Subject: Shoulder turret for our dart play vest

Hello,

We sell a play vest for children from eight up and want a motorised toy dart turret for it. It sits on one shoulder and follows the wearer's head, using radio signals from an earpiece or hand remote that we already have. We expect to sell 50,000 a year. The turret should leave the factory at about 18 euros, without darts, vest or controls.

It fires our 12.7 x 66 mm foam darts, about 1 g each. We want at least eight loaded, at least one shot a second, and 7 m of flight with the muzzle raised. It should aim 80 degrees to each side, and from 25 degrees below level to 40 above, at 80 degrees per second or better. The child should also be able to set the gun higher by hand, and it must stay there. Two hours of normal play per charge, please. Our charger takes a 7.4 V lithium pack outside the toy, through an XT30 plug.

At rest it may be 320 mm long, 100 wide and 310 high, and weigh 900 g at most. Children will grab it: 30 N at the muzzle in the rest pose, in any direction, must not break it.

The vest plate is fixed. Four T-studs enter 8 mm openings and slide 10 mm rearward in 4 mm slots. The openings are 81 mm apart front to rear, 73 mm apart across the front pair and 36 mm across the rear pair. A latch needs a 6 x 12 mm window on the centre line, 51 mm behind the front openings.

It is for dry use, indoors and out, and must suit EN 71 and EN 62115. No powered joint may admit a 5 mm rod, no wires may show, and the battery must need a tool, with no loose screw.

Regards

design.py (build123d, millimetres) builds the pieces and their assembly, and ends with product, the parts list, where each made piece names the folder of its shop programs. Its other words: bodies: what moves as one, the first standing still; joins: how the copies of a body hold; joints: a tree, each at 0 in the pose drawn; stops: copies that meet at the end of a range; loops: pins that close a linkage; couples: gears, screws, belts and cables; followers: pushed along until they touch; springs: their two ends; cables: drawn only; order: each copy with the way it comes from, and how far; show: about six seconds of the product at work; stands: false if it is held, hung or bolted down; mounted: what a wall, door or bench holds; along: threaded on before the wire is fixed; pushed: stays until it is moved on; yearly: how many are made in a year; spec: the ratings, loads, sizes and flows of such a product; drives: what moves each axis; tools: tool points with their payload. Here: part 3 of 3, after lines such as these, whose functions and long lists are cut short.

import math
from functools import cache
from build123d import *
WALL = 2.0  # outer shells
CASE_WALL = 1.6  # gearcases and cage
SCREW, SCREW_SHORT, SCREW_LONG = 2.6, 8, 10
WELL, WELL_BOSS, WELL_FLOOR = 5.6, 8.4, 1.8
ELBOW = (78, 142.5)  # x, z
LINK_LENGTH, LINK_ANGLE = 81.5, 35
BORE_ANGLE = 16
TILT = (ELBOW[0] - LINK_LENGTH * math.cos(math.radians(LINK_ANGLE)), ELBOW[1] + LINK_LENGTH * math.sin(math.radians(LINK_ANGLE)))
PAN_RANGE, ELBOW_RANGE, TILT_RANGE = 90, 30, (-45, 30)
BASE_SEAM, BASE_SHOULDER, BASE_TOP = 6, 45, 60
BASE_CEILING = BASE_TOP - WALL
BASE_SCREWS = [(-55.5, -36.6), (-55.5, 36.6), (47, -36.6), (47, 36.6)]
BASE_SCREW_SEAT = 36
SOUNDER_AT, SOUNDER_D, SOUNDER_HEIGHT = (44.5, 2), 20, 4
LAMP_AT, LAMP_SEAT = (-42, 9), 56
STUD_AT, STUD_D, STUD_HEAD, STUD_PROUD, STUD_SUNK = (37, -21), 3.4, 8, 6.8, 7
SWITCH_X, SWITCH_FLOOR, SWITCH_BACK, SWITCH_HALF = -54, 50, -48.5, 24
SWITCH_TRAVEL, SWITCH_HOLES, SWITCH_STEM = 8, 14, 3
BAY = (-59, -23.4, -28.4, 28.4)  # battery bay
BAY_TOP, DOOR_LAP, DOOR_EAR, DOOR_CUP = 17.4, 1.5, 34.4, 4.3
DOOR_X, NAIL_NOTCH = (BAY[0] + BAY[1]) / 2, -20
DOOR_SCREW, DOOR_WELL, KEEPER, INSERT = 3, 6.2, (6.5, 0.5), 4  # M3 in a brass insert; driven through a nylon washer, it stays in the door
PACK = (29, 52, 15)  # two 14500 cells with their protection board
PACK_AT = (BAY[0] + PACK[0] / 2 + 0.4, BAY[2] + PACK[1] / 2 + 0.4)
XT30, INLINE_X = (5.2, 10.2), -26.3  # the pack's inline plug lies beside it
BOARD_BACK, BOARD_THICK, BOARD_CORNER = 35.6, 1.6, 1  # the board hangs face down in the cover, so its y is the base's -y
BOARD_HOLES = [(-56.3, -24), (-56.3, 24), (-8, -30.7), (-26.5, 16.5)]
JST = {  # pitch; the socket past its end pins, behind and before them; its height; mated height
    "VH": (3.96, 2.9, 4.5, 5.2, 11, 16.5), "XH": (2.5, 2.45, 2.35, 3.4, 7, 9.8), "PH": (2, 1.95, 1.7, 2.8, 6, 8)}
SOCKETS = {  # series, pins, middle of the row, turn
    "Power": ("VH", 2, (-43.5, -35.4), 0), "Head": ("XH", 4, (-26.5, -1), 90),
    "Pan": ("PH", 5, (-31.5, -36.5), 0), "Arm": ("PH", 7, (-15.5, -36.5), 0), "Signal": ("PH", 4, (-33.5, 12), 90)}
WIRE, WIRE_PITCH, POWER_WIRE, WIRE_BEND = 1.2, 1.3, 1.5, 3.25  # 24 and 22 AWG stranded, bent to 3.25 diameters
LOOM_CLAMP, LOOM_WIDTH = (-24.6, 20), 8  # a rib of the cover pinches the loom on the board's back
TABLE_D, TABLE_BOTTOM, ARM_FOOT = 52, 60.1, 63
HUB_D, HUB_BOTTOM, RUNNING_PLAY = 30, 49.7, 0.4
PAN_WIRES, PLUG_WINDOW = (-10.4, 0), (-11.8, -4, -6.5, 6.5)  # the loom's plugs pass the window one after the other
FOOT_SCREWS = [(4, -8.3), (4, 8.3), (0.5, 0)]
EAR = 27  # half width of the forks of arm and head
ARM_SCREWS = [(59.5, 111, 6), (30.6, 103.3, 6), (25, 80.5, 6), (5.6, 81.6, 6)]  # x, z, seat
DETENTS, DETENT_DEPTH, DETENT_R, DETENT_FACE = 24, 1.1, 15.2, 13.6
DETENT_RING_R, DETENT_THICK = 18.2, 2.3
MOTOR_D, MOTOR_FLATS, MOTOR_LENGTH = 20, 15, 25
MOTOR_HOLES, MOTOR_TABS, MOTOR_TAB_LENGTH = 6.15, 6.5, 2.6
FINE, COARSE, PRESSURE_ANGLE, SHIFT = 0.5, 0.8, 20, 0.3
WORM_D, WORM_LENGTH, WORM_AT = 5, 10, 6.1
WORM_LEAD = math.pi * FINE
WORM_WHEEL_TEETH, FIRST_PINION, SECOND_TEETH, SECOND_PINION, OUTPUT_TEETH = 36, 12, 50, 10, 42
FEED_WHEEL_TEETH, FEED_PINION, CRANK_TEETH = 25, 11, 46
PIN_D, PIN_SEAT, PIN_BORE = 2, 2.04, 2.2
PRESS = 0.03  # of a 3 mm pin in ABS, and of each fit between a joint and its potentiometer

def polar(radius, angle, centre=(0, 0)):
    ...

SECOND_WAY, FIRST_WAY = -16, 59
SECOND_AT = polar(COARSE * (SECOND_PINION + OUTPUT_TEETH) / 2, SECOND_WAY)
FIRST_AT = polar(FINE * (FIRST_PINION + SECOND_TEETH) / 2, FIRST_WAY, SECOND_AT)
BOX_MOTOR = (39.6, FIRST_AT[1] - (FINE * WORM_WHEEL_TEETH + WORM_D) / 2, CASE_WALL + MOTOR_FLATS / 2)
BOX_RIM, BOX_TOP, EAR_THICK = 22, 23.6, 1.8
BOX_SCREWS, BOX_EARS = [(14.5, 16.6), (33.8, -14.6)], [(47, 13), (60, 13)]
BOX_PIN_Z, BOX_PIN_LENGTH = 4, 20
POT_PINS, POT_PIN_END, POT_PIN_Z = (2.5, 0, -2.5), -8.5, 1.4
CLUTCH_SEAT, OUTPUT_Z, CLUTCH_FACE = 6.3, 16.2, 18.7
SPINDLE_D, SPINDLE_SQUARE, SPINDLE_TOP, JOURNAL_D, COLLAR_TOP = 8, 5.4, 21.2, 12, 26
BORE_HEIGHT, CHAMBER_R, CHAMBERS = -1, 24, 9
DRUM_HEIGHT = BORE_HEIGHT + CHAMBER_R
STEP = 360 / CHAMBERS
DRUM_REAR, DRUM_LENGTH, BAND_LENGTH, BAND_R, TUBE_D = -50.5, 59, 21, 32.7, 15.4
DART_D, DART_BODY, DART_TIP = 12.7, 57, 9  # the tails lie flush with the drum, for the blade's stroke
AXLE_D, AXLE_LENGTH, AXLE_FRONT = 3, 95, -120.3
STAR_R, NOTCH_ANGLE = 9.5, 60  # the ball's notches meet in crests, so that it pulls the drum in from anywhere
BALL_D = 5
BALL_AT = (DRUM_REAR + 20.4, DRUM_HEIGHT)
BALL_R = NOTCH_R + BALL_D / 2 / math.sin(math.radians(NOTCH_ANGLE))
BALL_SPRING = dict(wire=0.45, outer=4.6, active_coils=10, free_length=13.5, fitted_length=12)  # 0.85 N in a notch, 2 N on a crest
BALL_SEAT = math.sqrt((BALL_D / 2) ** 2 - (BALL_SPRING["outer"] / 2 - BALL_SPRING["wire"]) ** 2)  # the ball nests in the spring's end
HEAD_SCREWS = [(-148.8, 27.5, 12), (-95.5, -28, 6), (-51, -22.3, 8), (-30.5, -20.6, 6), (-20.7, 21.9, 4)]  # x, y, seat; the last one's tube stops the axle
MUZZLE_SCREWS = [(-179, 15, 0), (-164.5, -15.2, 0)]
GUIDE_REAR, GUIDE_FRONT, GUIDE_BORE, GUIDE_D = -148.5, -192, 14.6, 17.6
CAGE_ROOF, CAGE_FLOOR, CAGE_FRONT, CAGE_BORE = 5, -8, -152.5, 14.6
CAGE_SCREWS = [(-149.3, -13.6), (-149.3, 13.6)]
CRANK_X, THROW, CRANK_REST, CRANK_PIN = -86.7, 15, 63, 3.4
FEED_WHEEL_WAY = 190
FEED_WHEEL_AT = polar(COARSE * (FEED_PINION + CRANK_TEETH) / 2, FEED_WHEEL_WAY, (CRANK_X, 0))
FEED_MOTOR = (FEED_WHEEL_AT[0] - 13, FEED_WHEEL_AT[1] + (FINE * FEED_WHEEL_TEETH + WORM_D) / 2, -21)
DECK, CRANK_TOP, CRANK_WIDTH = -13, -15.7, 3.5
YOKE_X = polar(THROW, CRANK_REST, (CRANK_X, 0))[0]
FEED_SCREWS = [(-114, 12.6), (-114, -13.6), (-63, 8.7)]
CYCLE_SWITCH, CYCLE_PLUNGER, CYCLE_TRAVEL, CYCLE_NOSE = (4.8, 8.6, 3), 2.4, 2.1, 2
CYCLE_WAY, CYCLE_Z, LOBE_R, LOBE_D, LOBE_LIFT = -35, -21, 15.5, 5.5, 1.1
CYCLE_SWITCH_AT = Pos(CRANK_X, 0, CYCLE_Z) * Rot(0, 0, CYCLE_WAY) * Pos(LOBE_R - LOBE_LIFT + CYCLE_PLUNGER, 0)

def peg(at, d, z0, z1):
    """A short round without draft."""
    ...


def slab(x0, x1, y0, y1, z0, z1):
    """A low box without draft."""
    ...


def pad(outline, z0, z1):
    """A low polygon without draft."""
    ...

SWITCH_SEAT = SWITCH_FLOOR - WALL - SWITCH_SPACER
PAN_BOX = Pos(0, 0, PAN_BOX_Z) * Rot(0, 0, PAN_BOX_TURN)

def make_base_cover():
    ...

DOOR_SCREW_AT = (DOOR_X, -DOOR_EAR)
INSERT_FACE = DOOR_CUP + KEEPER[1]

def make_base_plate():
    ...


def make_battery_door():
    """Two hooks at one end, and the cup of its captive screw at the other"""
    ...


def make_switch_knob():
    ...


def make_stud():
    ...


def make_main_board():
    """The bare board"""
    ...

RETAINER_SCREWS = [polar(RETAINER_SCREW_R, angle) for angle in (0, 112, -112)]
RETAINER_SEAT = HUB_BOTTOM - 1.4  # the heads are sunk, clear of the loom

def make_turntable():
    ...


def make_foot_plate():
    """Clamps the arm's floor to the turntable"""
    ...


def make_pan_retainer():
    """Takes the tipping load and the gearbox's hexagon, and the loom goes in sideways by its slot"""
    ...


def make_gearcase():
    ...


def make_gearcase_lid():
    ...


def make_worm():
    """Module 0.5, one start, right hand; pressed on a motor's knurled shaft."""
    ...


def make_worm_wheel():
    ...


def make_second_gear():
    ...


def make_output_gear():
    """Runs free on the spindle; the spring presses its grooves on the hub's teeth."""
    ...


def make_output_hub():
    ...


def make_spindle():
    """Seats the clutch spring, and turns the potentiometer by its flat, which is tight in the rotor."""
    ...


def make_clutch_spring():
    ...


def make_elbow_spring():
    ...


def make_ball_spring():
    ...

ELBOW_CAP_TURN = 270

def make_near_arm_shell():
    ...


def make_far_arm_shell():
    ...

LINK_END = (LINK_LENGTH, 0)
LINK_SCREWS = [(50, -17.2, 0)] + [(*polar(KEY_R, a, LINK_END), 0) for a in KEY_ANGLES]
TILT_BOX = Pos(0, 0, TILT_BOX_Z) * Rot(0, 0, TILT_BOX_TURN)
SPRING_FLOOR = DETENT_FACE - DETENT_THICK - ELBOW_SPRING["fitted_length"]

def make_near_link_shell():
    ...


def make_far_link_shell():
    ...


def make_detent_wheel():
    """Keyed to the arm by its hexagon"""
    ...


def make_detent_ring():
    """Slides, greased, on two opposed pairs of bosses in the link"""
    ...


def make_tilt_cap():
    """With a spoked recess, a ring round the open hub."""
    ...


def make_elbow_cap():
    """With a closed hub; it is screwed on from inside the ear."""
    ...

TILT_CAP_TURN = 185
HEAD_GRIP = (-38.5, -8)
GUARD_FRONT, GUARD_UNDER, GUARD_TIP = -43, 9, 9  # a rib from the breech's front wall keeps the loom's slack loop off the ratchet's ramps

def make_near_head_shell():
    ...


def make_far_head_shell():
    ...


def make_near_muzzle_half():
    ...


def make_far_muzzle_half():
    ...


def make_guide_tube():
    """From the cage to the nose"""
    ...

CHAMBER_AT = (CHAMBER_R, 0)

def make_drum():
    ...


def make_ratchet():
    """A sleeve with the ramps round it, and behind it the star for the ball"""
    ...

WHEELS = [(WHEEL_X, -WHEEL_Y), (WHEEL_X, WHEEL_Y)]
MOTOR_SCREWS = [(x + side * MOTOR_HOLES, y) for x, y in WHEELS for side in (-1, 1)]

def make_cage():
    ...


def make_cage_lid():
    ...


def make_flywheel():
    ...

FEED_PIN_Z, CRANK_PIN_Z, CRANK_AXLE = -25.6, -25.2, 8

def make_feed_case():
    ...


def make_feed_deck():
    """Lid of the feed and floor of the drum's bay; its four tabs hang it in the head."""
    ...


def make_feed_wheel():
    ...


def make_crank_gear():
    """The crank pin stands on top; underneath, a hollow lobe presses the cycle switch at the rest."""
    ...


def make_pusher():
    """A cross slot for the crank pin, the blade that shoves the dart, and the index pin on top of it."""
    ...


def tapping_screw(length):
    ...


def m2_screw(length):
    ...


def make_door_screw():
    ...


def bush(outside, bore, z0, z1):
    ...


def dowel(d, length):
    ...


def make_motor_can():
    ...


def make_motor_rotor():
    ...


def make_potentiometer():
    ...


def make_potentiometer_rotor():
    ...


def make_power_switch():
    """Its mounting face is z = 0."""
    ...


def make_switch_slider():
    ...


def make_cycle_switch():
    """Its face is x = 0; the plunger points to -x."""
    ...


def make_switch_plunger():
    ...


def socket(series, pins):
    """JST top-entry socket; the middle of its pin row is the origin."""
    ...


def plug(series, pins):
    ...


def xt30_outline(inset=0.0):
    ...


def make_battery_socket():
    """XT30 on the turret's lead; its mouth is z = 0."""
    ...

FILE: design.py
def make_battery_plug():
    """XT30 on the pack's lead."""
    with BuildPart() as housing:
        add([pad(xt30_outline(0.69), -5.4, 0), pad(xt30_outline(), 0, 5), *[peg((0, y), 2.4, 5, 8) for y in (-2.5, 2.5)]])
    return housing.part


def make_battery():
    with BuildPart() as pack:
        with BuildSketch(Plane.XZ):
            RectangleRounded(PACK[0], PACK[2], 6)
        extrude(amount=PACK[1] / 2, both=True)
    return pack.part


def make_sounder():
    with BuildPart() as sounder:
        add(peg((0, 0), SOUNDER_D, -SOUNDER_HEIGHT, 0))
        add([slab(-SOUNDER_D / 2 + 3, -SOUNDER_D / 2 + 5, y - 0.5, y + 0.5, -SOUNDER_HEIGHT - 1.6, -SOUNDER_HEIGHT) for y in (-2.5, 2.5)])
        add(peg((0, 0), 3, -1, 0), mode=Mode.SUBTRACT)
    return sounder.part


def make_lamp():
    with BuildPart() as lamp:
        add([peg((0, 0), 3.8, 0, 1), peg((0, 0), 3, 1, 3.66)] + [slab(x - 0.25, x + 0.25, -0.25, 0.25, -4, 0) for x in (-1.25, 1.25)])
        with Locations((0, 0, 3.66)):
            Sphere(1.5)
    return lamp.part


def make_dart():
    """12.7 foam dart, drawn forward from its tail."""
    with BuildPart() as dart:
        with BuildSketch():
            Circle(DART_D / 2)
            Circle(2.5, mode=Mode.SUBTRACT)
        extrude(amount=-DART_BODY)
    return dart.part


def make_dart_tip():
    with BuildPart() as tip:
        add(peg((0, 0), DART_D, -DART_BODY - DART_TIP, -DART_BODY))
        fillet(tip.edges().sort_by(Axis.Z)[0], 2)
    return tip.part


def make_ball():
    with BuildPart() as ball:
        Sphere(BALL_D / 2)
    return ball.part


# ======== Where things stand

SIDE = Location(Plane.XZ)  # a near shell's outside looks to -y
AT_ELBOW = SIDE * Pos(*ELBOW)
IN_LINK = SIDE * Pos(*TILT) * Rot(0, 0, -LINK_ANGLE)
IN_HEAD = SIDE * Pos(*TILT) * Rot(0, 0, -BORE_ANGLE)
IN_FEED = IN_HEAD * Rot(-90, 0, 0)
IN_CAGE = IN_FEED * Pos(0, 0, BORE_HEIGHT)
IN_DRUM = IN_FEED * Location(Plane((DRUM_REAR, 0, DRUM_HEIGHT), x_dir=(0, 0, -1), z_dir=(1, 0, 0)))
AT_DETENT = IN_LINK * Pos(*LINK_END)
FLIP = Rot(180, 0, 0)
GEARBOXES = [PAN_BOX, IN_LINK * TILT_BOX]
BOX_MOTOR_AT = Location(Plane(BOX_MOTOR, x_dir=(0, 1, 0), z_dir=(-1, 0, 0)))
MOTORS = [*[box * BOX_MOTOR_AT for box in GEARBOXES], IN_FEED * Location(Plane(FEED_MOTOR, x_dir=(0, -1, 0), z_dir=(1, 0, 0))),
          *[IN_CAGE * Pos(*at, CAGE_ROOF + CASE_WALL) * FLIP for at in WHEELS]]
AT_SWITCH = Pos(SWITCH_X, 0, SWITCH_SEAT)
AT_CYCLE_SWITCH = IN_FEED * CYCLE_SWITCH_AT
AT_BALL = IN_HEAD * Pos(*BALL_AT, BALL_R)
FACE_DOWN = Pos(0, 0, BOARD_BACK) * FLIP
AT_SOCKET = {name: FACE_DOWN * Pos(*at, BOARD_THICK) * Rot(0, 0, turn) for name, (_, _, at, turn) in SOCKETS.items()}
AT_INLINE = Pos(INLINE_X, -2.5, WALL + XT30[1] / 2) * Rot(90, 0, 0)
DARTS = [IN_DRUM * Rot(0, 0, STEP * k) * Pos(*CHAMBER_AT) for k in range(CHAMBERS)]


def in_mesh(angle, teeth, mate_teeth, way):
    """The turn of a gear that lies that way from one turned by angle."""
    return way + 180 + 180 / mate_teeth - (angle - way) * teeth / mate_teeth


def worm_turn(wheel_angle, teeth, contact, reach):
    """The turn at which a worm's groove takes its wheel's nearest tooth."""
    return -360 * (reach - FINE * teeth / 2 * math.radians(wheel_angle - contact) - WORM_AT) / WORM_LEAD


SECOND_TURN = in_mesh(0, OUTPUT_TEETH, SECOND_PINION, SECOND_WAY)
FIRST_TURN = in_mesh(SECOND_TURN, SECOND_TEETH, FIRST_PINION, FIRST_WAY)
FEED_WHEEL_TURN = in_mesh(CRANK_REST, CRANK_TEETH, FEED_PINION, FEED_WHEEL_WAY)
WORM_TURNS = [worm_turn(FIRST_TURN, WORM_WHEEL_TEETH, -90, BOX_MOTOR[0] - FIRST_AT[0])] * 2 + [worm_turn(FEED_WHEEL_TURN, FEED_WHEEL_TEETH, 90, FEED_WHEEL_AT[0] - FEED_MOTOR[0])]


def far_screws(frame, screws):
    return [frame * Pos(x, y, seat - WELL_FLOOR) * FLIP for x, y, seat in screws]


if __name__ == "__main__":
    screw, long_screw, motor_screw, switch_screw = tapping_screw(SCREW_SHORT), tapping_screw(SCREW_LONG), m2_screw(4), m2_screw(5)
    gearcase, gearcase_lid, gear_pin, worm = make_gearcase(), make_gearcase_lid(), dowel(PIN_D, BOX_PIN_LENGTH), make_worm()
    worm_wheel, second_gear, output_gear, output_hub = make_worm_wheel(), make_second_gear(), make_output_gear(), make_output_hub()
    spindle, clutch_spring, potentiometer, potentiometer_rotor = make_spindle(), make_clutch_spring(), make_potentiometer(), make_potentiometer_rotor()
    motor_can, motor_rotor, flywheel, dart, dart_tip = make_motor_can(), make_motor_rotor(), make_flywheel(), make_dart(), make_dart_tip()
    elbow_cap, tilt_cap = make_elbow_cap(), make_tilt_cap()
    assembly = Compound(children=[
        Location() * make_base_cover(),  # Base cover-1
        Location() * make_base_plate(),  # Base plate-1
        *[Pos(*at, BASE_SCREW_SEAT - WELL_FLOOR) * FLIP * screw for at in BASE_SCREWS],  # Base screw
        Location() * make_battery_door(),  # Battery door-1
        Pos(*DOOR_SCREW_AT, DOOR_CUP - WELL_FLOOR) * FLIP * make_door_screw(),  # Door screw-1
        Pos(*DOOR_SCREW_AT, DOOR_CUP) * bush(KEEPER[0], DOOR_SCREW - PRESS, 0, KEEPER[1]),  # Retaining washer-1
        Pos(*DOOR_SCREW_AT, INSERT_FACE) * FLIP * bush(INSERT, DOOR_SCREW, -INSERT, 0),  # Door insert-1
        Pos(*PACK_AT, WALL + PACK[2] / 2) * make_battery(),  # Battery-1
        AT_INLINE * make_battery_socket(),  # Battery socket-1
        AT_INLINE * make_battery_plug(),  # Battery plug-1
        FACE_DOWN * make_main_board(),  # Main board-1
        *[FACE_DOWN * Pos(*at, BOARD_THICK) * screw for at in BOARD_HOLES],  # Board screw
        AT_SOCKET["Power"] * socket(*SOCKETS["Power"][:2]),  # Power socket-1
        AT_SOCKET["Power"] * plug(*SOCKETS["Power"][:2]),  # Power plug-1
        AT_SOCKET["Head"] * socket(*SOCKETS["Head"][:2]),  # Head socket-1
        AT_SOCKET["Head"] * plug(*SOCKETS["Head"][:2]),  # Head plug-1
        AT_SOCKET["Pan"] * socket(*SOCKETS["Pan"][:2]),  # Pan socket-1
        AT_SOCKET["Pan"] * plug(*SOCKETS["Pan"][:2]),  # Pan plug-1
        AT_SOCKET["Arm"] * socket(*SOCKETS["Arm"][:2]),  # Arm socket-1
        AT_SOCKET["Arm"] * plug(*SOCKETS["Arm"][:2]),  # Arm plug-1
        AT_SOCKET["Signal"] * socket(*SOCKETS["Signal"][:2]),  # Signal socket-1
        AT_SOCKET["Signal"] * plug(*SOCKETS["Signal"][:2]),  # Signal plug-1
        AT_SWITCH * make_power_switch(),  # Power switch-1
        AT_SWITCH * Pos(0, -SWITCH_TRAVEL / 2) * make_switch_slider(),  # Power switch slider-1
        AT_SWITCH * Pos(0, -SWITCH_TRAVEL / 2, 0.2) * make_switch_knob(),  # Switch knob-1
        *[Pos(SWITCH_X, y, SWITCH_FLOOR) * switch_screw for y in (-SWITCH_HOLES, SWITCH_HOLES)],  # Switch screw
        Pos(*LAMP_AT, LAMP_SEAT - 1) * make_lamp(),  # Status lamp-1
        Pos(*SOUNDER_AT, BASE_CEILING) * make_sounder(),  # Sounder-1
        Pos(*STUD_AT, BASE_TOP) * make_stud(),  # Stud-1
        Location() * make_turntable(),  # Turntable-1
        Location() * make_pan_retainer(),  # Pan retainer-1
        *[Pos(*at, RETAINER_SEAT) * FLIP * long_screw for at in RETAINER_SCREWS],  # Retainer screw
        Location() * make_foot_plate(),  # Foot plate-1
        *[Pos(*at, TABLE_BOTTOM) * FLIP * long_screw for at in FOOT_SCREWS],  # Foot screw
        *[box * gearcase for box in GEARBOXES],  # Gearcase
        *[box * gearcase_lid for box in GEARBOXES],  # Gearcase lid
        *[box * Pos(*at, BOX_TOP) * screw for box in GEARBOXES for at in BOX_SCREWS],  # Gearcase screw
        *[box * Pos(*at, BOX_RIM - EAR_THICK) * FLIP * long_screw for box in GEARBOXES for at in BOX_EARS],  # Gearbox mounting screw
        *[box * Pos(*at, BOX_PIN_Z) * gear_pin for box in GEARBOXES for at in (FIRST_AT, SECOND_AT)],  # Gear pin
        *[box * Pos(*FIRST_AT) * Rot(0, 0, FIRST_TURN) * worm_wheel for box in GEARBOXES],  # Worm wheel
        *[box * Pos(*SECOND_AT) * Rot(0, 0, SECOND_TURN) * second_gear for box in GEARBOXES],  # Second gear
        *[box * output_gear for box in GEARBOXES],  # Output gear
        *[box * output_hub for box in GEARBOXES],  # Output hub
        *[box * spindle for box in GEARBOXES],  # Spindle
        *[box * Pos(0, 0, CLUTCH_SEAT) * clutch_spring for box in GEARBOXES],  # Clutch spring
        *[box * Pos(0, 0, SPINDLE_TOP + WELL_FLOOR) * screw for box in GEARBOXES],  # Spindle screw
        *[box * Pos(0, 0, CASE_WALL) * potentiometer for box in GEARBOXES],  # Potentiometer
        *[box * Pos(0, 0, CASE_WALL) * potentiometer_rotor for box in GEARBOXES],  # Potentiometer rotor
        *[at * motor_can for at in MOTORS],  # Motor
        *[at * motor_rotor for at in MOTORS],  # Motor rotor
        *[at * Pos(0, 0, WORM_AT) * Rot(0, 0, turn) * worm for at, turn in zip(MOTORS, WORM_TURNS)],  # Worm
        SIDE * make_near_arm_shell(),  # Near arm shell-1
        SIDE * make_far_arm_shell(),  # Far arm shell-1
        *[at * screw for at in far_screws(SIDE, ARM_SCREWS)],  # Arm screw
        *[AT_ELBOW * Rot(0, 0, ELBOW_CAP_TURN) * side * Pos(0, 0, EAR) * elbow_cap for side in (Location(), FLIP)],  # Elbow cap
        *[AT_ELBOW * side * Pos(0, 0, EAR - WALL) * FLIP * screw for side in (Location(), FLIP)],  # Elbow cap screw
        AT_DETENT * make_detent_wheel(),  # Detent wheel-1
        AT_DETENT * make_detent_ring(),  # Detent ring-1
        AT_DETENT * Pos(0, 0, SPRING_FLOOR) * make_elbow_spring(),  # Elbow spring-1
        IN_LINK * make_near_link_shell(),  # Near link shell-1
        IN_LINK * make_far_link_shell(),  # Far link shell-1
        *[at * screw for at in far_screws(IN_LINK, LINK_SCREWS)],  # Link screw
        IN_HEAD * make_near_head_shell(),  # Near head shell-1
        IN_HEAD * make_far_head_shell(),  # Far head shell-1
        *[at * screw for at in far_screws(IN_HEAD, HEAD_SCREWS)],  # Head screw
        *[IN_HEAD * Rot(0, 0, TILT_CAP_TURN) * side * Pos(0, 0, EAR) * tilt_cap for side in (Location(), FLIP)],  # Tilt cap
        *[IN_HEAD * side * Pos(0, 0, EAR + WALL) * screw for side in (Location(), FLIP)],  # Tilt cap screw
        IN_HEAD * make_near_muzzle_half(),  # Near muzzle half-1
        IN_HEAD * make_far_muzzle_half(),  # Far muzzle half-1
        *[at * screw for at in far_screws(IN_HEAD, MUZZLE_SCREWS)],  # Muzzle screw
        IN_CAGE * Pos(GUIDE_REAR, 0) * Rot(0, -90, 0) * make_guide_tube(),  # Guide tube-1
        IN_CAGE * make_cage(),  # Cage-1
        IN_CAGE * make_cage_lid(),  # Cage lid-1
        *[IN_CAGE * Pos(*at, -WALL) * FLIP * screw for at in CAGE_SCREWS],  # Cage screw
        *[IN_CAGE * Pos(*at, CAGE_ROOF) * FLIP * motor_screw for at in MOTOR_SCREWS],  # Motor screw with nylon patch
        *[IN_CAGE * Pos(*at) * flywheel for at in WHEELS],  # Flywheel
        IN_DRUM * make_drum(),  # Drum-1
        IN_DRUM * make_ratchet(),  # Ratchet-1
        IN_DRUM * Pos(0, 0, AXLE_FRONT - DRUM_REAR) * dowel(AXLE_D, AXLE_LENGTH),  # Drum axle-1
        AT_BALL * make_ball(),  # Detent ball-1
        AT_BALL * Pos(0, 0, BALL_SEAT) * make_ball_spring(),  # Ball spring-1
        *[at * dart for at in DARTS],  # Dart
        *[at * dart_tip for at in DARTS],  # Dart tip
        IN_FEED * make_feed_case(),  # Feed case-1
        IN_FEED * make_feed_deck(),  # Feed deck-1
        *[IN_FEED * Pos(*at, DECK + CASE_WALL) * screw for at in FEED_SCREWS],  # Feed screw
        IN_FEED * Pos(*FEED_WHEEL_AT, FEED_PIN_Z) * dowel(PIN_D, 12),  # Feed wheel pin-1
        IN_FEED * Pos(*FEED_WHEEL_AT) * Rot(0, 0, FEED_WHEEL_TURN) * make_feed_wheel(),  # Feed wheel-1

        IN_FEED * Pos(CRANK_X, 0, CRANK_PIN_Z) * dowel(AXLE_D, CRANK_AXLE),  # Crank axle-1
        IN_FEED * Pos(CRANK_X, 0) * Rot(0, 0, CRANK_REST) * make_crank_gear(),  # Crank gear-1
        IN_FEED * Pos(YOKE_X, 0) * make_pusher(),  # Pusher-1
        AT_CYCLE_SWITCH * make_cycle_switch(),  # Cycle switch-1
        AT_CYCLE_SWITCH * Pos(LOBE_LIFT, 0) * make_switch_plunger(),  # Cycle switch plunger-1
    ])


# ======== The product

def point(frame, x=0, y=0, z=0):
    return [round(v, 3) for v in (frame * Pos(x, y, z)).position]


def way(frame, x=0, y=0, z=1):
    return [round(v, 6) for v in ((frame * Pos(x, y, z)).position - frame.position).normalized()]


def copies(name, *numbers):
    return [f"{name}-{n}" for n in numbers]


def several(name, count):
    return copies(name, *range(1, count + 1))


def put(names, direction=None, travel=30):
    names = [names] if isinstance(names, str) else names
    return {"put": names, "from": direction, "travel": travel} if direction else {"put": names}


def back(direction):
    return [-v for v in direction]


UP, DOWN, NEAR, FAR = [0, 0, 1], [0, 0, -1], [0, -1, 0], [0, 1, 0]
HEAD_UP, FORWARD = way(IN_FEED), way(IN_FEED, -1, 0, 0)
WHITE, GREY, DARK, SLATE, NATURAL = "#e6e4df plastic", "#6f7473 plastic", "#45484a plastic", "#46525c plastic", "#f1ecdc plastic"
POM, NYLON, GLASS_NYLON = "acetal (POM)", "PA6", "PA6-GF30"
MOULDED = {
    "Base cover": ("ABS", GREY), "Base plate": ("ABS", GREY), "Battery door": ("ABS", GREY), "Switch knob": ("ABS", "black plastic"),
    "Turntable": ("ABS", WHITE), "Foot plate": ("ABS", WHITE), "Pan retainer": (POM, NATURAL),
    "Gearcase": ("ABS", DARK), "Gearcase lid": ("ABS", DARK), "Worm": (POM, NATURAL), "Worm wheel": (GLASS_NYLON, "black plastic"), "Second gear": (GLASS_NYLON, "black plastic"),
    "Output gear": (GLASS_NYLON, "black plastic"), "Output hub": (POM, NATURAL), "Spindle": (POM, NATURAL),
    "Near arm shell": ("ABS", WHITE), "Far arm shell": ("ABS", WHITE), "Elbow cap": ("ABS", DARK), "Detent wheel": (POM, NATURAL), "Detent ring": (NYLON, NATURAL),
    "Near link shell": ("ABS", WHITE), "Far link shell": ("ABS", WHITE), "Near head shell": ("ABS", WHITE), "Far head shell": ("ABS", WHITE), "Tilt cap": ("ABS", DARK),
    "Near muzzle half": ("ABS", SLATE), "Far muzzle half": ("ABS", SLATE), "Guide tube": ("ABS", "orange plastic"), "Cage": ("ABS", DARK), "Cage lid": ("ABS", DARK),
    "Flywheel": (POM, NATURAL), "Drum": ("ABS", WHITE), "Ratchet": (POM, NATURAL), "Feed case": ("ABS", DARK), "Feed deck": ("ABS", DARK),
    "Feed wheel": (NYLON, NATURAL), "Crank gear": (POM, NATURAL), "Pusher": (GLASS_NYLON, "black plastic")}
MADE = {**MOULDED, "Stud": ("cold-heading steel C10C", "nickel steel"), "Main board": ("FR4", "green plastic"),
        **{name: ("spring steel", "steel") for name in ("Clutch spring", "Elbow spring", "Ball spring")}}
MOTOR = "130 brushed DC motor 7.4 V 1.5 A peak, 12000 rpm, 2.2 mN m rated, knurled shaft, with suppression capacitor"
SENSOR, POWER_SWITCH, DETECTOR, FOAM_DART = "hollow-shaft potentiometer 10k 12 x 12", "slide switch SPST 6 A", "detector switch 8.6 x 4.8 x 3, 2.1 travel", "EVA foam dart 12.7 x 66"
M2_THREAD = {"male": False, "d": 2, "pitch": 0.4}
BOUGHT = {
    **{f"{role} screw": {"bought": "TAPPING 2.6x8"} for role in ("Base", "Board", "Gearcase", "Spindle", "Arm", "Elbow cap", "Link", "Head", "Tilt cap", "Muzzle", "Cage", "Feed")},
    **{f"{role} screw": {"bought": "TAPPING 2.6x10"} for role in ("Retainer", "Foot", "Gearbox mounting")},
    "Door screw": {"bought": "ISO7045 M3x8"}, "Door insert": {"bought": "INSERT M3x4"},
    "Retaining washer": {"bought": "push-on retaining washer for M3, 6.5 x 0.5", "finish": "white plastic", "material": "PA6", "grams": 0.02},
    **{f"Battery {part}": {"bought": f"XT30 inline {part}, 15 A", "finish": "yellow plastic", "material": "PA6", "grams": 0.9} for part in ("socket", "plug")},
    "Switch screw": {"bought": "ISO7045 M2x5", "finish": "blackened steel"}, "Motor screw with nylon patch": {"bought": "ISO7045 M2x4"},
    "Gear pin": {"bought": "ISO2338 2x20"}, "Feed wheel pin": {"bought": "ISO2338 2x12"}, "Crank axle": {"bought": "ISO2338 3x8"}, "Drum axle": {"bought": "ISO2338 3x95"},
    "Detent ball": {"bought": "BALL 5"}, "Status lamp": {"bought": "LED 3", "finish": "green plastic"},
    "Motor": {"bought": MOTOR, "finish": "zinc steel", "material": "steel", "grams": 12, "threads": [{**M2_THREAD, "from": [x, 0, 0], "to": [x, 0, -3.2]} for x in (-MOTOR_HOLES, MOTOR_HOLES)]},
    "Motor rotor": {"bought": MOTOR, "finish": "steel", "material": "steel", "grams": 6},
    "Potentiometer": {"bought": SENSOR, "finish": "black plastic", "material": "PBT", "grams": 0.6},
    "Potentiometer rotor": {"bought": SENSOR, "finish": "white plastic", "material": "PBT", "grams": 0.1},
    "Power switch": {"bought": POWER_SWITCH, "finish": "zinc steel", "material": "steel", "grams": 3, "threads": [{**M2_THREAD, "from": [0, y, 0], "to": [0, y, -1.6]} for y in (-SWITCH_HOLES, SWITCH_HOLES)]},
    "Power switch slider": {"bought": POWER_SWITCH, "finish": "black plastic", "material": "PA6", "grams": 0.3},
    "Cycle switch": {"bought": DETECTOR, "finish": "black plastic", "material": "PBT", "grams": 0.3},
    "Cycle switch plunger": {"bought": DETECTOR, "finish": "red plastic", "material": "PBT", "grams": 0.02},
    **{f"{name} {part}": {"bought": f"JST {series} {part} {pins}-way", "finish": "white plastic", "material": "PA6", "grams": round(pins * JST[series][0] / 20, 2)}
       for name, (series, pins, *_) in SOCKETS.items() for part in ("socket", "plug")},
    "Sounder": {"bought": "piezo sounder 20 x 4, 3 to 12 V", "finish": "black plastic", "material": "ABS", "grams": 1.5},
    "Battery": {"bought": "lithium-ion battery pack 2S 14500, 7.4 V 0.8 Ah, 8 A, with balancing protection board and thermistor", "finish": "blue plastic", "material": "PVC", "grams": 44},
    "Dart": {"bought": FOAM_DART, "finish": "black foam", "material": "foam", "grams": 0.4, "prop": True},
    "Dart tip": {"bought": FOAM_DART, "finish": "#e83a44 rubber", "material": "rubber", "grams": 0.6, "prop": True}}

OUTPUT_SET = ("Output gear", "Output hub", "Spindle", "Clutch spring", "Spindle screw", "Potentiometer rotor")
DRIVEN = [("pan", "base", 1), ("tilt", "link", 2)]  # joint, the body that carries its gearbox, the gearbox's number
DART_PUSH, DART_FLIGHT = 17, 190


def hinge(name, on, moves, frame, at=(0, 0), **more):
    return {"name": name, "type": "hinge", "on": on, "moves": moves, "at": point(frame, *at), "axis": way(frame), **more}


def slide(name, on, moves, at, axis, span, **more):
    return {"name": name, "type": "slide", "on": on, "moves": moves, "at": at, "axis": axis, "range": span, **more}


def worm_motor_steps(n):
    return {"group": f"motor {n}", "steps": [put([f"Motor-{n}", f"Motor rotor-{n}"]), put(f"Worm-{n}", way(MOTORS[n - 1]), 12)]}


def gearbox_steps(joint, n):
    up, pair = way(GEARBOXES[n - 1]), (2 * n - 1, 2 * n)
    clutch = [put(f"Spindle-{n}"), *[put(f"{name}-{n}", up, 20) for name in ("Clutch spring", "Output gear", "Output hub", "Spindle screw")]]
    return [worm_motor_steps(n), {"group": f"{joint} clutch", "steps": clutch},
            {"group": f"{joint} gearbox", "steps": [
                put(f"Gearcase-{n}"), put(copies("Gear pin", *pair), up), put([f"Potentiometer-{n}", f"Potentiometer rotor-{n}"], up), put(f"Worm wheel-{n}", up),
                put(f"@motor {n}", up), put(f"Second gear-{n}", up), put(f"@{joint} clutch", up), put(f"Gearcase lid-{n}", up), put(copies("Gearcase screw", *pair), up, 12)]}]


DOOR_SWING = 12
DOOR_PATH = [point(Rot(DOOR_SWING, 0, 0), y=-2), [0, 0, -20]]
# Each near shell takes its wires before the next piece goes in, and foot plate and turntable are threaded over the loom's plugs; wires have no steps of their own
ORDER = [
    *gearbox_steps("pan", 1), *gearbox_steps("tilt", 2), worm_motor_steps(3),
    {"group": "feed", "steps": [
        put("Feed case-1"), put(["Feed wheel pin-1", "Crank axle-1"], HEAD_UP), put("Feed wheel-1", HEAD_UP), put("@motor 3", HEAD_UP),
        put(["Cycle switch-1", "Cycle switch plunger-1"], HEAD_UP), put("Crank gear-1", HEAD_UP), put("Pusher-1", HEAD_UP), put("Feed deck-1", HEAD_UP, 40), put(several("Feed screw", 3), HEAD_UP, 12)]},
    {"group": "launcher", "steps": [
        put("Cage-1"), put(["Motor-4", "Motor rotor-4"], HEAD_UP), put(["Motor-5", "Motor rotor-5"], HEAD_UP), put(several("Motor screw with nylon patch", 4), back(HEAD_UP), 15),
        put(several("Flywheel", 2), back(HEAD_UP), 20), put("Cage lid-1", back(HEAD_UP), 20), put(several("Cage screw", 2), back(HEAD_UP), 20), put("Guide tube-1", FORWARD, 15),
        put("Near muzzle half-1", NEAR), put("Far muzzle half-1", FAR), put(several("Muzzle screw", 2), FAR)]},
    {"group": "drum", "steps": [
        put("Drum-1"), put("Ratchet-1", back(FORWARD)), put("Drum axle-1", FORWARD, 100), *[put([f"Dart-{n}", f"Dart tip-{n}"], back(FORWARD), 90) for n in range(1, CHAMBERS + 1)]]},
    {"group": "link", "steps": [
        put("Near link shell-1"), put("Detent wheel-1", FAR, 45), put("Detent ring-1", FAR, 40), put("@tilt gearbox", FAR, 45), put(copies("Gearbox mounting screw", 3, 4), FAR),
        put("Elbow spring-1", FAR, 40), put("Far link shell-1", FAR), put(several("Link screw", 3), FAR)]},
    {"group": "head", "steps": [
        put("Near head shell-1"), put("@link", FAR, 60), put("@feed", FAR, 70), put("@launcher", FAR, 70), put("Ball spring-1", FAR), put("Detent ball-1", FAR), put("@drum", FAR, 75),
        put("Far head shell-1", FAR, 55), put(several("Head screw", len(HEAD_SCREWS)), FAR, 55), put("Tilt cap-1", NEAR, 10), put("Tilt cap-2", FAR, 10),
        put("Tilt cap screw-1", NEAR, 20), put("Tilt cap screw-2", FAR, 20)]},
    {"group": "near arm", "steps": [put("Near arm shell-1"), put("Elbow cap-1", NEAR, 10), put("Elbow cap screw-1", FAR)]},
    {"group": "far arm", "steps": [put("Far arm shell-1"), put("Elbow cap-2", FAR, 10), put("Elbow cap screw-2", NEAR)]},
    {"group": "arm", "steps": [
        put("@near arm"), put("@head", FAR, 70), put("Foot plate-1", FAR, 50), put("@far arm", FAR, 45), put(several("Arm screw", len(ARM_SCREWS)), FAR, 45),
        put("Turntable-1", DOWN, 15), put(several("Foot screw", 3), DOWN)]},
    {"group": "board", "steps": [put("Main board-1"), put([f"{name} socket-1" for name in SOCKETS], DOWN, 14)]},
    {"group": "plate", "steps": [put("Base plate-1"), put("Door insert-1", DOWN, 12)]},
    {"group": "inline plug", "steps": [put("Battery socket-1"), put("Battery plug-1", NEAR, 10)]},
    {"group": "switch", "steps": [put(["Power switch-1", "Power switch slider-1"]), put("Switch knob-1", UP, 15)]},
    put("Base cover-1"), put("Stud-1", UP, 12), put(["Status lamp-1", "Sounder-1"], DOWN, 60), put("@switch", DOWN, 60),
    put(several("Switch screw", 2), UP, 15), put("@arm", UP, 20), put("Pan retainer-1", DOWN, 55), put(several("Retainer screw", 3), DOWN, 55),
    put("@pan gearbox", DOWN, 55), put(copies("Gearbox mounting screw", 1, 2), DOWN, 45), put("@board", DOWN, 40), put(several("Board screw", 4), DOWN, 35),
    put([f"{name} plug-1" for name in SOCKETS], DOWN, 35), put("@plate", DOWN, 40), put(several("Base screw", 4), DOWN, 45),
    put("@inline plug", DOWN, 20), put("Battery-1", DOWN, 20), put("Retaining washer-1", DOWN, 10),
    {**put("Battery door-1"), "path": DOOR_PATH, "turn": {"at": [DOOR_X, BAY[3] + DOOR_LAP, 0], "axis": [1, 0, 0], "angle": DOOR_SWING}}, put("Door screw-1", DOWN, 15)]


def wire(colour, corners, d=WIRE):
    """One stranded wire through corners (body, place), which are rounded to its bending radius."""
    through = [[corners[0][0], corners[0][1], corners[1][1] - corners[0][1]]]
    for (_, a), (body, b), (_, c) in zip(corners, corners[1:], corners[2:]):
        coming, going = (b - a).normalized(), (c - b).normalized()
        reach = max(WIRE_BEND * d * math.tan(math.radians(coming.get_angle(going)) / 2), 1)
        through += [[body, b - coming * reach, coming], [body, b + going * reach, going]]
    through.append([corners[-1][0], corners[-1][1], corners[-1][1] - corners[-2][1]])
    return {"d": d, "finish": f"{colour} plastic", "through": [[body, [round(v, 2) for v in at], [round(v, 3) for v in along.normalized()]] for body, at, along in through]}


def run(body, frame, *places):
    return [(body, (frame * Pos(*at)).position) for at in places]


def from_plug(name, pin, rise=9):
    series, pins = SOCKETS[name][:2]
    x, mated = JST[series][0] * (pin - (pins + 1) / 2), JST[series][5]
    return run("base", AT_SOCKET[name], (x, 0, mated), (x, 0, mated + rise))


def beside(line, shift):
    """A polyline (x, y, ...) moved to its left."""
    ways = [Vector(b[0] - a[0], b[1] - a[1]).normalized() for a, b in zip(line, line[1:])]
    mitres = [(u + v) / (1 + u.dot(v)) for u, v in zip([ways[0], *ways], [*ways, ways[-1]])]
    return [(at[0] - m.Y * shift, at[1] + m.X * shift, *at[2:]) for at, m in zip(line, mitres)]


def alongside(line, offset):
    """A line in space, moved across by an offset that turns with it."""
    line = [Vector(at) for at in line]
    moved = [line[0] + offset]
    for a, b, c in zip(line, line[1:], line[2:]):
        coming, going = (b - a).normalized(), (c - b).normalized()
        offset -= coming * offset.dot(going) / (1 + coming.dot(going))
        moved.append(b + offset)
        offset -= going * offset.dot(going)
    return moved + [line[-1] + offset]


# The loom of eleven wires lies in two lanes. It has a slack bow over the board, ahead of its clamp, and a slack loop in the lower arm and in the head.
BOW_X, BOW_Z, CLAMP_Z, DROP_X = -46, 42.8, BOARD_BACK + (WIRE + WIRE_PITCH) / 2, -17.8
LOOM_IN_BASE = [(*PAN_WIRES, HUB_BOTTOM), (*PAN_WIRES, BOW_Z), (BOW_X, 0, BOW_Z), *[(x, LOOM_CLAMP[1], z) for x, z in ((BOW_X, BOW_Z), (-37, BOW_Z), (-30, CLAMP_Z), (DROP_X, CLAMP_Z), (DROP_X, 0))]]
LOOM_IN_ARM = [(PAN_WIRES[0], BOW_Z, 0), (PAN_WIRES[0], 74.6, 0), (7.5, 74.6, 0), (29.5, 94.4, -6), (49, 110.5, -6), (41.5, 118.6, -2), (33.6, 111.6, 3), (41, 103.6, 6), (55.5, 117.6, 2)]  # x, z, toward the near side
LOOM_IN_LINK = [(72, 116.6, 0), (75, 126.5, 0)]


def loom(plug_name, pin, lane, column):
    shift, across = (lane - 0.5) * WIRE_PITCH, (column - 2.5) * WIRE_PITCH
    _, slot, *bow, drop = alongside(LOOM_IN_BASE, Vector(-shift, -across))
    lead = from_plug(plug_name, pin, 4 if plug_name == "Head" else 9.6 + WIRE_PITCH * lane)
    level = lead[-1][1].Z
    detour = [(-30 - WIRE_PITCH * pin, drop.Y, level)] * (plug_name == "Head")
    above = beside(LOOM_IN_ARM + LOOM_IN_LINK, shift)[1:]
    bodies = ["arm"] * (len(LOOM_IN_ARM) - 1) + ["link"] * len(LOOM_IN_LINK)
    return (lead + run("base", WORLD, *detour, (drop.X, drop.Y, level)) + [("base", at) for at in reversed(bow)] + [("arm", slot)]
            + [run(body, SIDE, (x, z, near + across))[0] for body, (x, z, near) in zip(bodies, above)])


def to_head(plug_name, pin, lane, column):
    """On over the tilt gearbox's lid, through the window in the barrel, and round a loop under the guard to the grip."""
    shift, z, top = (lane - 0.5) * WIRE_PITCH, 12.4 + (column - 4) * WIRE_PITCH, GUARD_UNDER - WIRE_PITCH - 0.2
    line = beside([(76, -15, z - 8.5), (67, -13, z - 5), (56, -10.5, z), (22, -13, z), (-8, -15, z), (-19, -6.5, z)], shift)
    loop = beside([(-20, 0, z), (-28, 0, z), (-29.5, top, z), (HEAD_GRIP[0], top, z), (HEAD_GRIP[0], -16.8, z), (-63, -16.8, z)], shift)[1:-1]
    return loom(plug_name, pin, lane, column) + run("link", IN_LINK, *line) + run("head", IN_HEAD, *loop)


def along_feed(lane, column):
    y, z = -17.4 - (lane - 0.5) * WIRE_PITCH, 24 + (column - 4.5) * WIRE_PITCH
    return [(-63, y, z), (-110, y, z)]


def to_pot(body, box, k):
    """From under the gearcase, up through its floor to a pin of the potentiometer."""
    y = -12.7 - k * WIRE_PITCH
    return run(body, box, (55, y - 1.4, -1), (29.5, y, -1), (20.5, y, CASE_WALL + 1.1), (POT_PINS[k], y, CASE_WALL + POT_PIN_Z), (POT_PINS[k], POT_PIN_END, CASE_WALL + POT_PIN_Z))


def tab(n, side, out=0):
    return (MOTORS[n - 1] * Pos(side * MOTOR_TABS, 0, -MOTOR_LENGTH - MOTOR_TAB_LENGTH - out)).position


def head_place(at):
    return tuple((IN_HEAD.inverse() * Pos(at)).position)


def feed_lead(side, lane):
    x, y, z = head_place(tab(3, side, 0.4))
    return run("head", IN_HEAD, *along_feed(lane, 4), (-140, -17.4 + 1.3 * side, 15), (x, -17.4 + 1.3 * side, 15), (x, -17.4 + 1.3 * side, z + 6), (x, y, z))


def flywheel_lead(side, lane):
    x, y, z = head_place(tab(4, side, -0.8))
    rise, wide = -123.9 + 1.3 * lane, 27.6
    return run("head", IN_HEAD, *along_feed(lane, 5), (rise, -17.4, wide), (rise, y - 5 + 4 * lane, wide), (x + 1.5, y, wide - 2 + lane), (x, y, z + 1))


def flywheel_link(side):
    """The far motor is wired crosswise, so that it turns the other way."""
    (x0, y, z0), (x1, _, z1) = head_place(tab(4, side, -0.9)), head_place(tab(5, -side, -0.9))
    return run("head", IN_HEAD, (x0, y, z0 - 1), (x0, y + 0.65 * side, z0 - 8), (x1, y + 0.65 * side, z1 + 8), (x1, y, z1 + 1))


def fold(side, pin):
    """From the inline plug along the bay and back over it: long enough to take plug and socket out together."""
    x, end, z = INLINE_X + 0.6 - pin, side * (BAY[3] - 1.9), WALL + XT30[1] / 2 + 2.5 * pin
    low = min(z, 5.4)
    return run("base", WORLD, (INLINE_X, 10.5 * side, z), (INLINE_X, 13 * side, z), (x, 19.5 * side, low), (x, end, low), (x, end, BAY_TOP - 1.9))


def out_of_bay(pin):
    return fold(1, pin) + run("base", Pos(INLINE_X + 0.6 - pin, 14), (0, 0, BAY_TOP - 1.9), (0, 0, 25.4))


def to_switch(side, z):
    """Up past the board's front edge."""
    return run("base", Pos(0, 4 * side), (-61.2, 0, z), (-61.2, 0, SWITCH_SEAT - 7.8), (SWITCH_X - 1, 0, SWITCH_SEAT - 7.8))


WORLD = Location()
PAIR, POT_COLOURS = ((1, "red"), (-1, "black")), ("orange", "yellow", "brown")
# Rails: 7.4 V from the pack (8 A) for the motors, through the XT30 (15 A), the power switch (6 A), the VH plug (10 A) and F1 (holds 3 A). They draw 2.3 A running,
#   and 5.5 A for some hundredths of a second if all five start at once on a full pack. 3.3 V from U2 (50 mA) for controller, radio and sensors.
# Pan motor: bridge A of U3 (limited to 1 A), pan plug (2 A) 4 and 5. Pan potentiometer: an analogue input of U1, pan plug 1 to 3.
# Tilt motor: bridge B of U3 (limited to 1 A), arm plug (2 A) 1 and 2. Tilt potentiometer: an analogue input, arm plug 3 to 5. Cycle switch: an input, arm plug 6 and 7.
# Feed motor: bridge U4 (3.7 A, limited to 1.5; U1 reads its current) behind F3 (holds 0.5 A), head plug (3 A) 1 and 2. Lamp and sounder: outputs of U1, signal plug.
# Both flywheel motors: Q1 (5.7 A) behind F2 (holds 1.1 A), over a shunt that U1 reads, head plug 3 and 4; they start together with 2.8 A.
# U4 brakes the feed when the cycle switch closes, which stops the crank within 10 degrees, and backs it to the rest after a jam or a cut in mid-stroke.
# The worms hold pan and tilt, and the power switch is the stop: it cuts every drive.
CABLES = [
    *[wire(colour, fold(-1, pin) + run("base", WORLD, (INLINE_X + 0.6 - pin, -14, BAY_TOP - 1.9), (-31.1 + pin / 2, -6, 14.8 - 0.6 * pin)), POWER_WIRE) for pin, colour in PAIR],
    wire("red", out_of_bay(1) + to_switch(1, 25.4), POWER_WIRE),
    wire("red", from_plug("Power", 1, 8.5) + run("base", Pos(-35.5, 32), (0, 0, 9), (0, 0, 22.5)) + to_switch(-1, 22.5), POWER_WIRE),
    wire("black", out_of_bay(-1) + run("base", Pos(-29, 32.2), (0, 0, 25.4), (0, 0, 12.4)) + from_plug("Power", 2, 5.1)[::-1], POWER_WIRE),
    *[wire(colour, from_plug("Signal", pin, 4.5) + run("base", Pos(-19, -15.2 - WIRE_PITCH * pin), (0, 0, 21.5), (0, 0, 47)) + run("base", Pos(*LAMP_AT, LAMP_SEAT - 5), (1.25 * side, 0, -4), (1.25 * side, 0, 0)))
      for pin, (side, colour) in enumerate(PAIR, 1)],
    *[wire(colour, from_plug("Signal", pin, 4.5) + run("base", Pos(-19, -15.2 - WIRE_PITCH * pin), (0, 0, 21.5), (0, 0, 46)) + run("base", Pos(0, 0.65 * side), (-8, -29, 46), (16, -29, 46))
           + run("base", Pos(*SOUNDER_AT, BASE_CEILING - SOUNDER_HEIGHT - 1), (-16, 2.5 * side, -1), (3 - SOUNDER_D / 2, 2.5 * side, 0))) for pin, (side, colour) in enumerate(PAIR, 3)],
    *[wire(colour, from_plug("Pan", 1 + k, 18.4 - WIRE_PITCH * k) + run("base", Pos(0, 0, WIRE_PITCH * k), (40, 29, 7.6), (69, 22, 9)) + run("base", PAN_BOX, (68, -14 - WIRE_PITCH * k, -2)) + to_pot("base", PAN_BOX, k))
      for k, colour in enumerate(POT_COLOURS)],
    *[wire(colour, from_plug("Pan", pin, 13.8 + 0.65 * side) + run("base", Pos(0, 0, -0.65 * side), (-6, 35, 12.2), (40, 29.5, 20), (71, 26, 25)) + [("base", tab(1, side, 6.5 + side)), ("base", tab(1, side))])
      for pin, (side, colour) in enumerate(PAIR, 4)],
    *[wire(colour, loom("Arm", pin, lane, 2) + run("link", IN_LINK, (70.5 + WIRE_PITCH * lane, -14, -2), (69.5 + 2 * lane, 8 * side - 3, -6.4)) + [("link", tab(2, side, 0.3))])
      for lane, (pin, (side, colour)) in enumerate(zip((1, 2), PAIR[::-1]))],
    *[wire(colour, loom("Arm", 3 + k, k % 2, k // 2) + run("link", IN_LINK, (78, -14 - WIRE_PITCH * k, -5), (69, -8 - WIRE_PITCH * k, -16.9)) + to_pot("link", GEARBOXES[1], k))
      for k, colour in enumerate(POT_COLOURS)],
    *[wire("white", to_head("Arm", 6 + lane, lane, 3) + run("head", AT_CYCLE_SWITCH, (CYCLE_SWITCH[0] + 8, 4 * lane - 2, 1.5), (CYCLE_SWITCH[0] + 3.5, 4 * lane - 2, 0))) for lane in (0, 1)],
    *[wire(colour, to_head("Head", 1 + lane, lane, 4) + feed_lead(side, lane)) for lane, (side, colour) in enumerate(PAIR)],
    *[wire(colour, to_head("Head", 4 - lane, lane, 5) + flywheel_lead(side, lane)) for lane, (side, colour) in enumerate(PAIR)],
    *[wire(colour, flywheel_link(side)) for side, colour in PAIR]]

product = {
    "name": "Motion tracking shoulder blaster turret (toy, foam darts)",
    "yearly": 50000,
    "pieces": {**{name: {"folder": name.lower().replace(" ", "_"), "material": material, "finish": finish} for name, (material, finish) in MADE.items()}, **BOUGHT},
    "bodies": {
        "base": [],
        "arm": ["Turntable-1", "Pan retainer-1", "Foot plate-1", "Near arm shell-1", "Far arm shell-1", "Detent wheel-1", *several("Retainer screw", 3), *several("Foot screw", 3),
                *several("Arm screw", len(ARM_SCREWS)), *several("Elbow cap", 2), *several("Elbow cap screw", 2), *[f"{name}-1" for name in OUTPUT_SET]],
        "link": ["Near link shell-1", "Far link shell-1", "Elbow spring-1", *several("Link screw", 3), "Gearcase-2", "Gearcase lid-2", "Motor-2", "Potentiometer-2",
                 *copies("Gear pin", 3, 4), *copies("Gearcase screw", 3, 4), *copies("Gearbox mounting screw", 3, 4)],
        "head": ["Near head shell-1", "Far head shell-1", "Near muzzle half-1", "Far muzzle half-1", "Guide tube-1", "Cage-1", "Cage lid-1", "Feed case-1", "Feed deck-1",
                 "Feed wheel pin-1", "Crank axle-1", "Drum axle-1", "Cycle switch-1", "Ball spring-1", *copies("Motor", 3, 4, 5), *several("Head screw", len(HEAD_SCREWS)), *several("Tilt cap", 2),
                 *several("Tilt cap screw", 2), *several("Muzzle screw", 2), *several("Cage screw", 2), *several("Motor screw with nylon patch", 4), *several("Feed screw", 3), *[f"{name}-2" for name in OUTPUT_SET]],
        **{f"{joint} {part}": members for joint, _, n in DRIVEN for part, members in
           (("second gear", [f"Second gear-{n}"]), ("worm wheel", [f"Worm wheel-{n}"]), ("rotor", [f"Motor rotor-{n}", f"Worm-{n}"]))},
        "detent ring": ["Detent ring-1"],
        "crank": ["Crank gear-1"], "feed wheel": ["Feed wheel-1"], "feed rotor": ["Motor rotor-3", "Worm-3"], "pusher": ["Pusher-1"],
        "drum": ["Drum-1", "Ratchet-1", *several("Dart", CHAMBERS)[1:], *several("Dart tip", CHAMBERS)[1:]],
        "dart": ["Dart-1", "Dart tip-1"], "ball": ["Detent ball-1"], "plunger": ["Cycle switch plunger-1"],
        "near flywheel": ["Flywheel-1", "Motor rotor-4"], "far flywheel": ["Flywheel-2", "Motor rotor-5"],
        "switch slider": ["Power switch slider-1", "Switch knob-1"]},
    # A plug holds by its socket's friction lock
    # Knob, crank axle, cycle switch, spindles, potentiometers and ratchet are also shut in, so that their fits only locate them.
    "joins": [
        ["Stud-1", "Base cover-1", "press"], ["Status lamp-1", "Base cover-1", "glue"], ["Sounder-1", "Base cover-1", "glue"], ["Switch knob-1", "Power switch slider-1", "press"],
        *[[f"Worm-{n}", f"Motor rotor-{n}", "press"] for n in (1, 2, 3)], *[[f"Flywheel-{n}", f"Motor rotor-{n + 3}", "press"] for n in (1, 2)],
        ["Crank axle-1", "Feed case-1", "press"], ["Ratchet-1", "Drum-1", "press"], ["Cycle switch-1", "Feed case-1", "press"],
        ["Output hub-1", "Pan retainer-1", "press"], ["Output hub-2", "Near head shell-1", "press"],
        *[[f"{a}-{n}", f"{b}-{n}", "press"] for n in (1, 2) for a, b in (("Spindle", "Output hub"), ("Spindle", "Potentiometer rotor"), ("Potentiometer", "Gearcase"))],
        ["Door insert-1", "Base plate-1", "press"], ["Retaining washer-1", "Door screw-1", "press"], ["Battery plug-1", "Battery socket-1", "press"],
        *[join for name in SOCKETS for join in ([f"{name} socket-1", "Main board-1", "solder"], [f"{name} plug-1", f"{name} socket-1", "press"])]],
    "joints": [
        hinge("pan", "base", "arm", Pos(0, 0, BASE_TOP), range=[-PAN_RANGE, PAN_RANGE]),
        hinge("elbow", "arm", "link", AT_ELBOW * FLIP, range=[0, ELBOW_RANGE], holds_by=["Detent ring-1", "Detent wheel-1"]),
        hinge("tilt", "link", "head", IN_HEAD * FLIP, range=list(TILT_RANGE)),
        *[joint for name, carrier, n in DRIVEN for joint in (
            hinge(f"{name} second gear", carrier, f"{name} second gear", GEARBOXES[n - 1] * Pos(0, 0, 15), SECOND_AT),
            hinge(f"{name} worm wheel", carrier, f"{name} worm wheel", GEARBOXES[n - 1] * Pos(0, 0, 10), FIRST_AT),
            hinge(f"{name} rotor", carrier, f"{name} rotor", MOTORS[n - 1]))],
        slide("detent", "link", "detent ring", point(AT_DETENT, z=DETENT_FACE), FAR, [0, DETENT_DEPTH]),
        hinge("feed", "head", "crank", IN_FEED * Pos(CRANK_X, 0, CRANK_TOP), after={"dart": DART_FLIGHT}),
        hinge("feed wheel", "head", "feed wheel", IN_FEED * Pos(*FEED_WHEEL_AT, FEED_MOTOR[2])),
        hinge("feed rotor", "head", "feed rotor", MOTORS[2]),
        slide("pusher", "head", "pusher", point(IN_FEED, YOKE_X, 0, DECK - 1), FORWARD, [YOKE_X - CRANK_X - THROW, YOKE_X - CRANK_X + THROW]),
        hinge("drum", "head", "drum", IN_DRUM),
        slide("ball", "head", "ball", point(AT_BALL), NEAR, [0, STAR_R + BALL_D / 2 - BALL_R]),
        slide("cycle switch", "head", "plunger", point(AT_CYCLE_SWITCH), way(AT_CYCLE_SWITCH, 1, 0, 0), [-LOBE_LIFT, CYCLE_TRAVEL - LOBE_LIFT]),
        slide("dart", "drum", "dart", point(DARTS[0]), FORWARD, [0, DART_FLIGHT], comes_out=True),
        *[hinge(f"{side} flywheel", "head", f"{side} flywheel", IN_CAGE, at) for side, at in zip(("near", "far"), WHEELS)],
        slide("power", "base", "switch slider", point(AT_SWITCH), FAR, [0, SWITCH_TRAVEL])],
    "stops": [{"joint": "elbow", "at": at, "between": ["Near link shell-1", "Near arm shell-1"]} for at in (0, ELBOW_RANGE)],
    "loops": [{"between": ["pusher", "crank"], "type": "slot", "at": point(IN_FEED, *polar(THROW, CRANK_REST, (CRANK_X, 0)), DECK - 1), "axis": HEAD_UP, "along": FAR}],
    "couples": [
        *[couple for (name, _, n), sense in zip(DRIVEN, (1, -1)) for couple in (
            {"follows": f"{name} second gear", "drive": name, "ratio": -sense * OUTPUT_TEETH / SECOND_PINION, "between": [f"Second gear-{n}", f"Output gear-{n}"]},
            {"follows": f"{name} worm wheel", "drive": f"{name} second gear", "ratio": -SECOND_TEETH / FIRST_PINION, "between": [f"Worm wheel-{n}", f"Second gear-{n}"]},
            {"follows": f"{name} rotor", "drive": f"{name} worm wheel", "ratio": WORM_WHEEL_TEETH, "between": [f"Worm-{n}", f"Worm wheel-{n}"]})],
        {"follows": "feed wheel", "drive": "feed", "ratio": -CRANK_TEETH / FEED_PINION, "between": ["Feed wheel-1", "Crank gear-1"]},
        {"follows": "feed rotor", "drive": "feed wheel", "ratio": FEED_WHEEL_TEETH, "between": ["Worm-3", "Feed wheel-1"]}],
    "followers": [
        {"joint": "detent", "between": ["Detent ring-1", "Detent wheel-1"], "toward": -1},
        {"joint": "drum", "between": ["Ratchet-1", "Pusher-1"], "pushed": True},
        {"joint": "ball", "between": ["Detent ball-1", "Ratchet-1"], "toward": -1},
        {"joint": "cycle switch", "between": ["Cycle switch plunger-1", "Crank gear-1"], "toward": -1}],
    "springs": [
        {"copy": "Elbow spring-1", "from": ["link", point(AT_DETENT, z=SPRING_FLOOR)], "to": ["detent ring", point(AT_DETENT, z=DETENT_FACE - DETENT_THICK)]},
        {"copy": "Ball spring-1", "from": ["head", point(AT_BALL, z=BALL_SEAT + BALL_SPRING["fitted_length"])], "to": ["ball", point(AT_BALL, z=BALL_SEAT)]}],
    # Pan and tilt: 2.2 mN m x 630 x 0.42 for worm and spurs; the peak is where the clutch slips. Feed: 2.2 mN m x 104.5 x 0.4.
    "drives": [
        *[{"joint": name, "by": [f"Motor-{n}", f"Motor rotor-{n}"], "rated": 0.55, "peak": 0.9, "speed": 90} for name, _, n in DRIVEN],
        {"joint": "feed", "by": ["Motor-3", "Motor rotor-3"], "rated": 0.09, "peak": 0.25, "speed": 600},
        *[{"joint": f"{side} flywheel", "by": [f"Motor-{n}", f"Motor rotor-{n}"], "rated": 0.0022, "peak": 0.006, "speed": 72000} for side, n in (("near", 4), ("far", 5))]],
    "tools": [{"on": "Guide tube-1", "at": point(IN_CAGE, GUIDE_FRONT), "payload_kg": 0.01}],
    "cables": CABLES,
    "order": ORDER,
    "show": [
        {"move": {"power": SWITCH_TRAVEL}, "seconds": 0.3},
        {"move": {"pan": -50, "tilt": 20}, "seconds": 1},
        {"move": {"pan": 45, "tilt": -40, "elbow": 30}, "seconds": 1.3},
        {"move": {"pan": 0, "tilt": -30, "elbow": 15, "near flywheel": 1080, "far flywheel": -1080}, "seconds": 0.9},
        {"move": {"feed": 180 - CRANK_REST, "dart": DART_PUSH, "near flywheel": 1800, "far flywheel": -1800}, "seconds": 0.5, "steady": True},
        {"move": {"dart": DART_FLIGHT, "near flywheel": 2700, "far flywheel": -2700}, "seconds": 0.4, "steady": True},
        {"move": {"feed": 380, "near flywheel": 3600, "far flywheel": -3600}, "seconds": 0.9, "steady": True},
        {"move": {"tilt": 0, "elbow": 0}, "seconds": 0.8}],
    "stands": False, "mounted": ["Base plate-1"],
    "spec": {"size": [295, 95, 255], "grams": 790, "volts": 7.4, "watts": 2.5, "run_hours": 2, "use": "toy",
             "work": [{"drive": "feed", "by": "motor", "out": "pusher", "travel": 2 * THROW, "newtons": 4, "rated": 90}]},
}
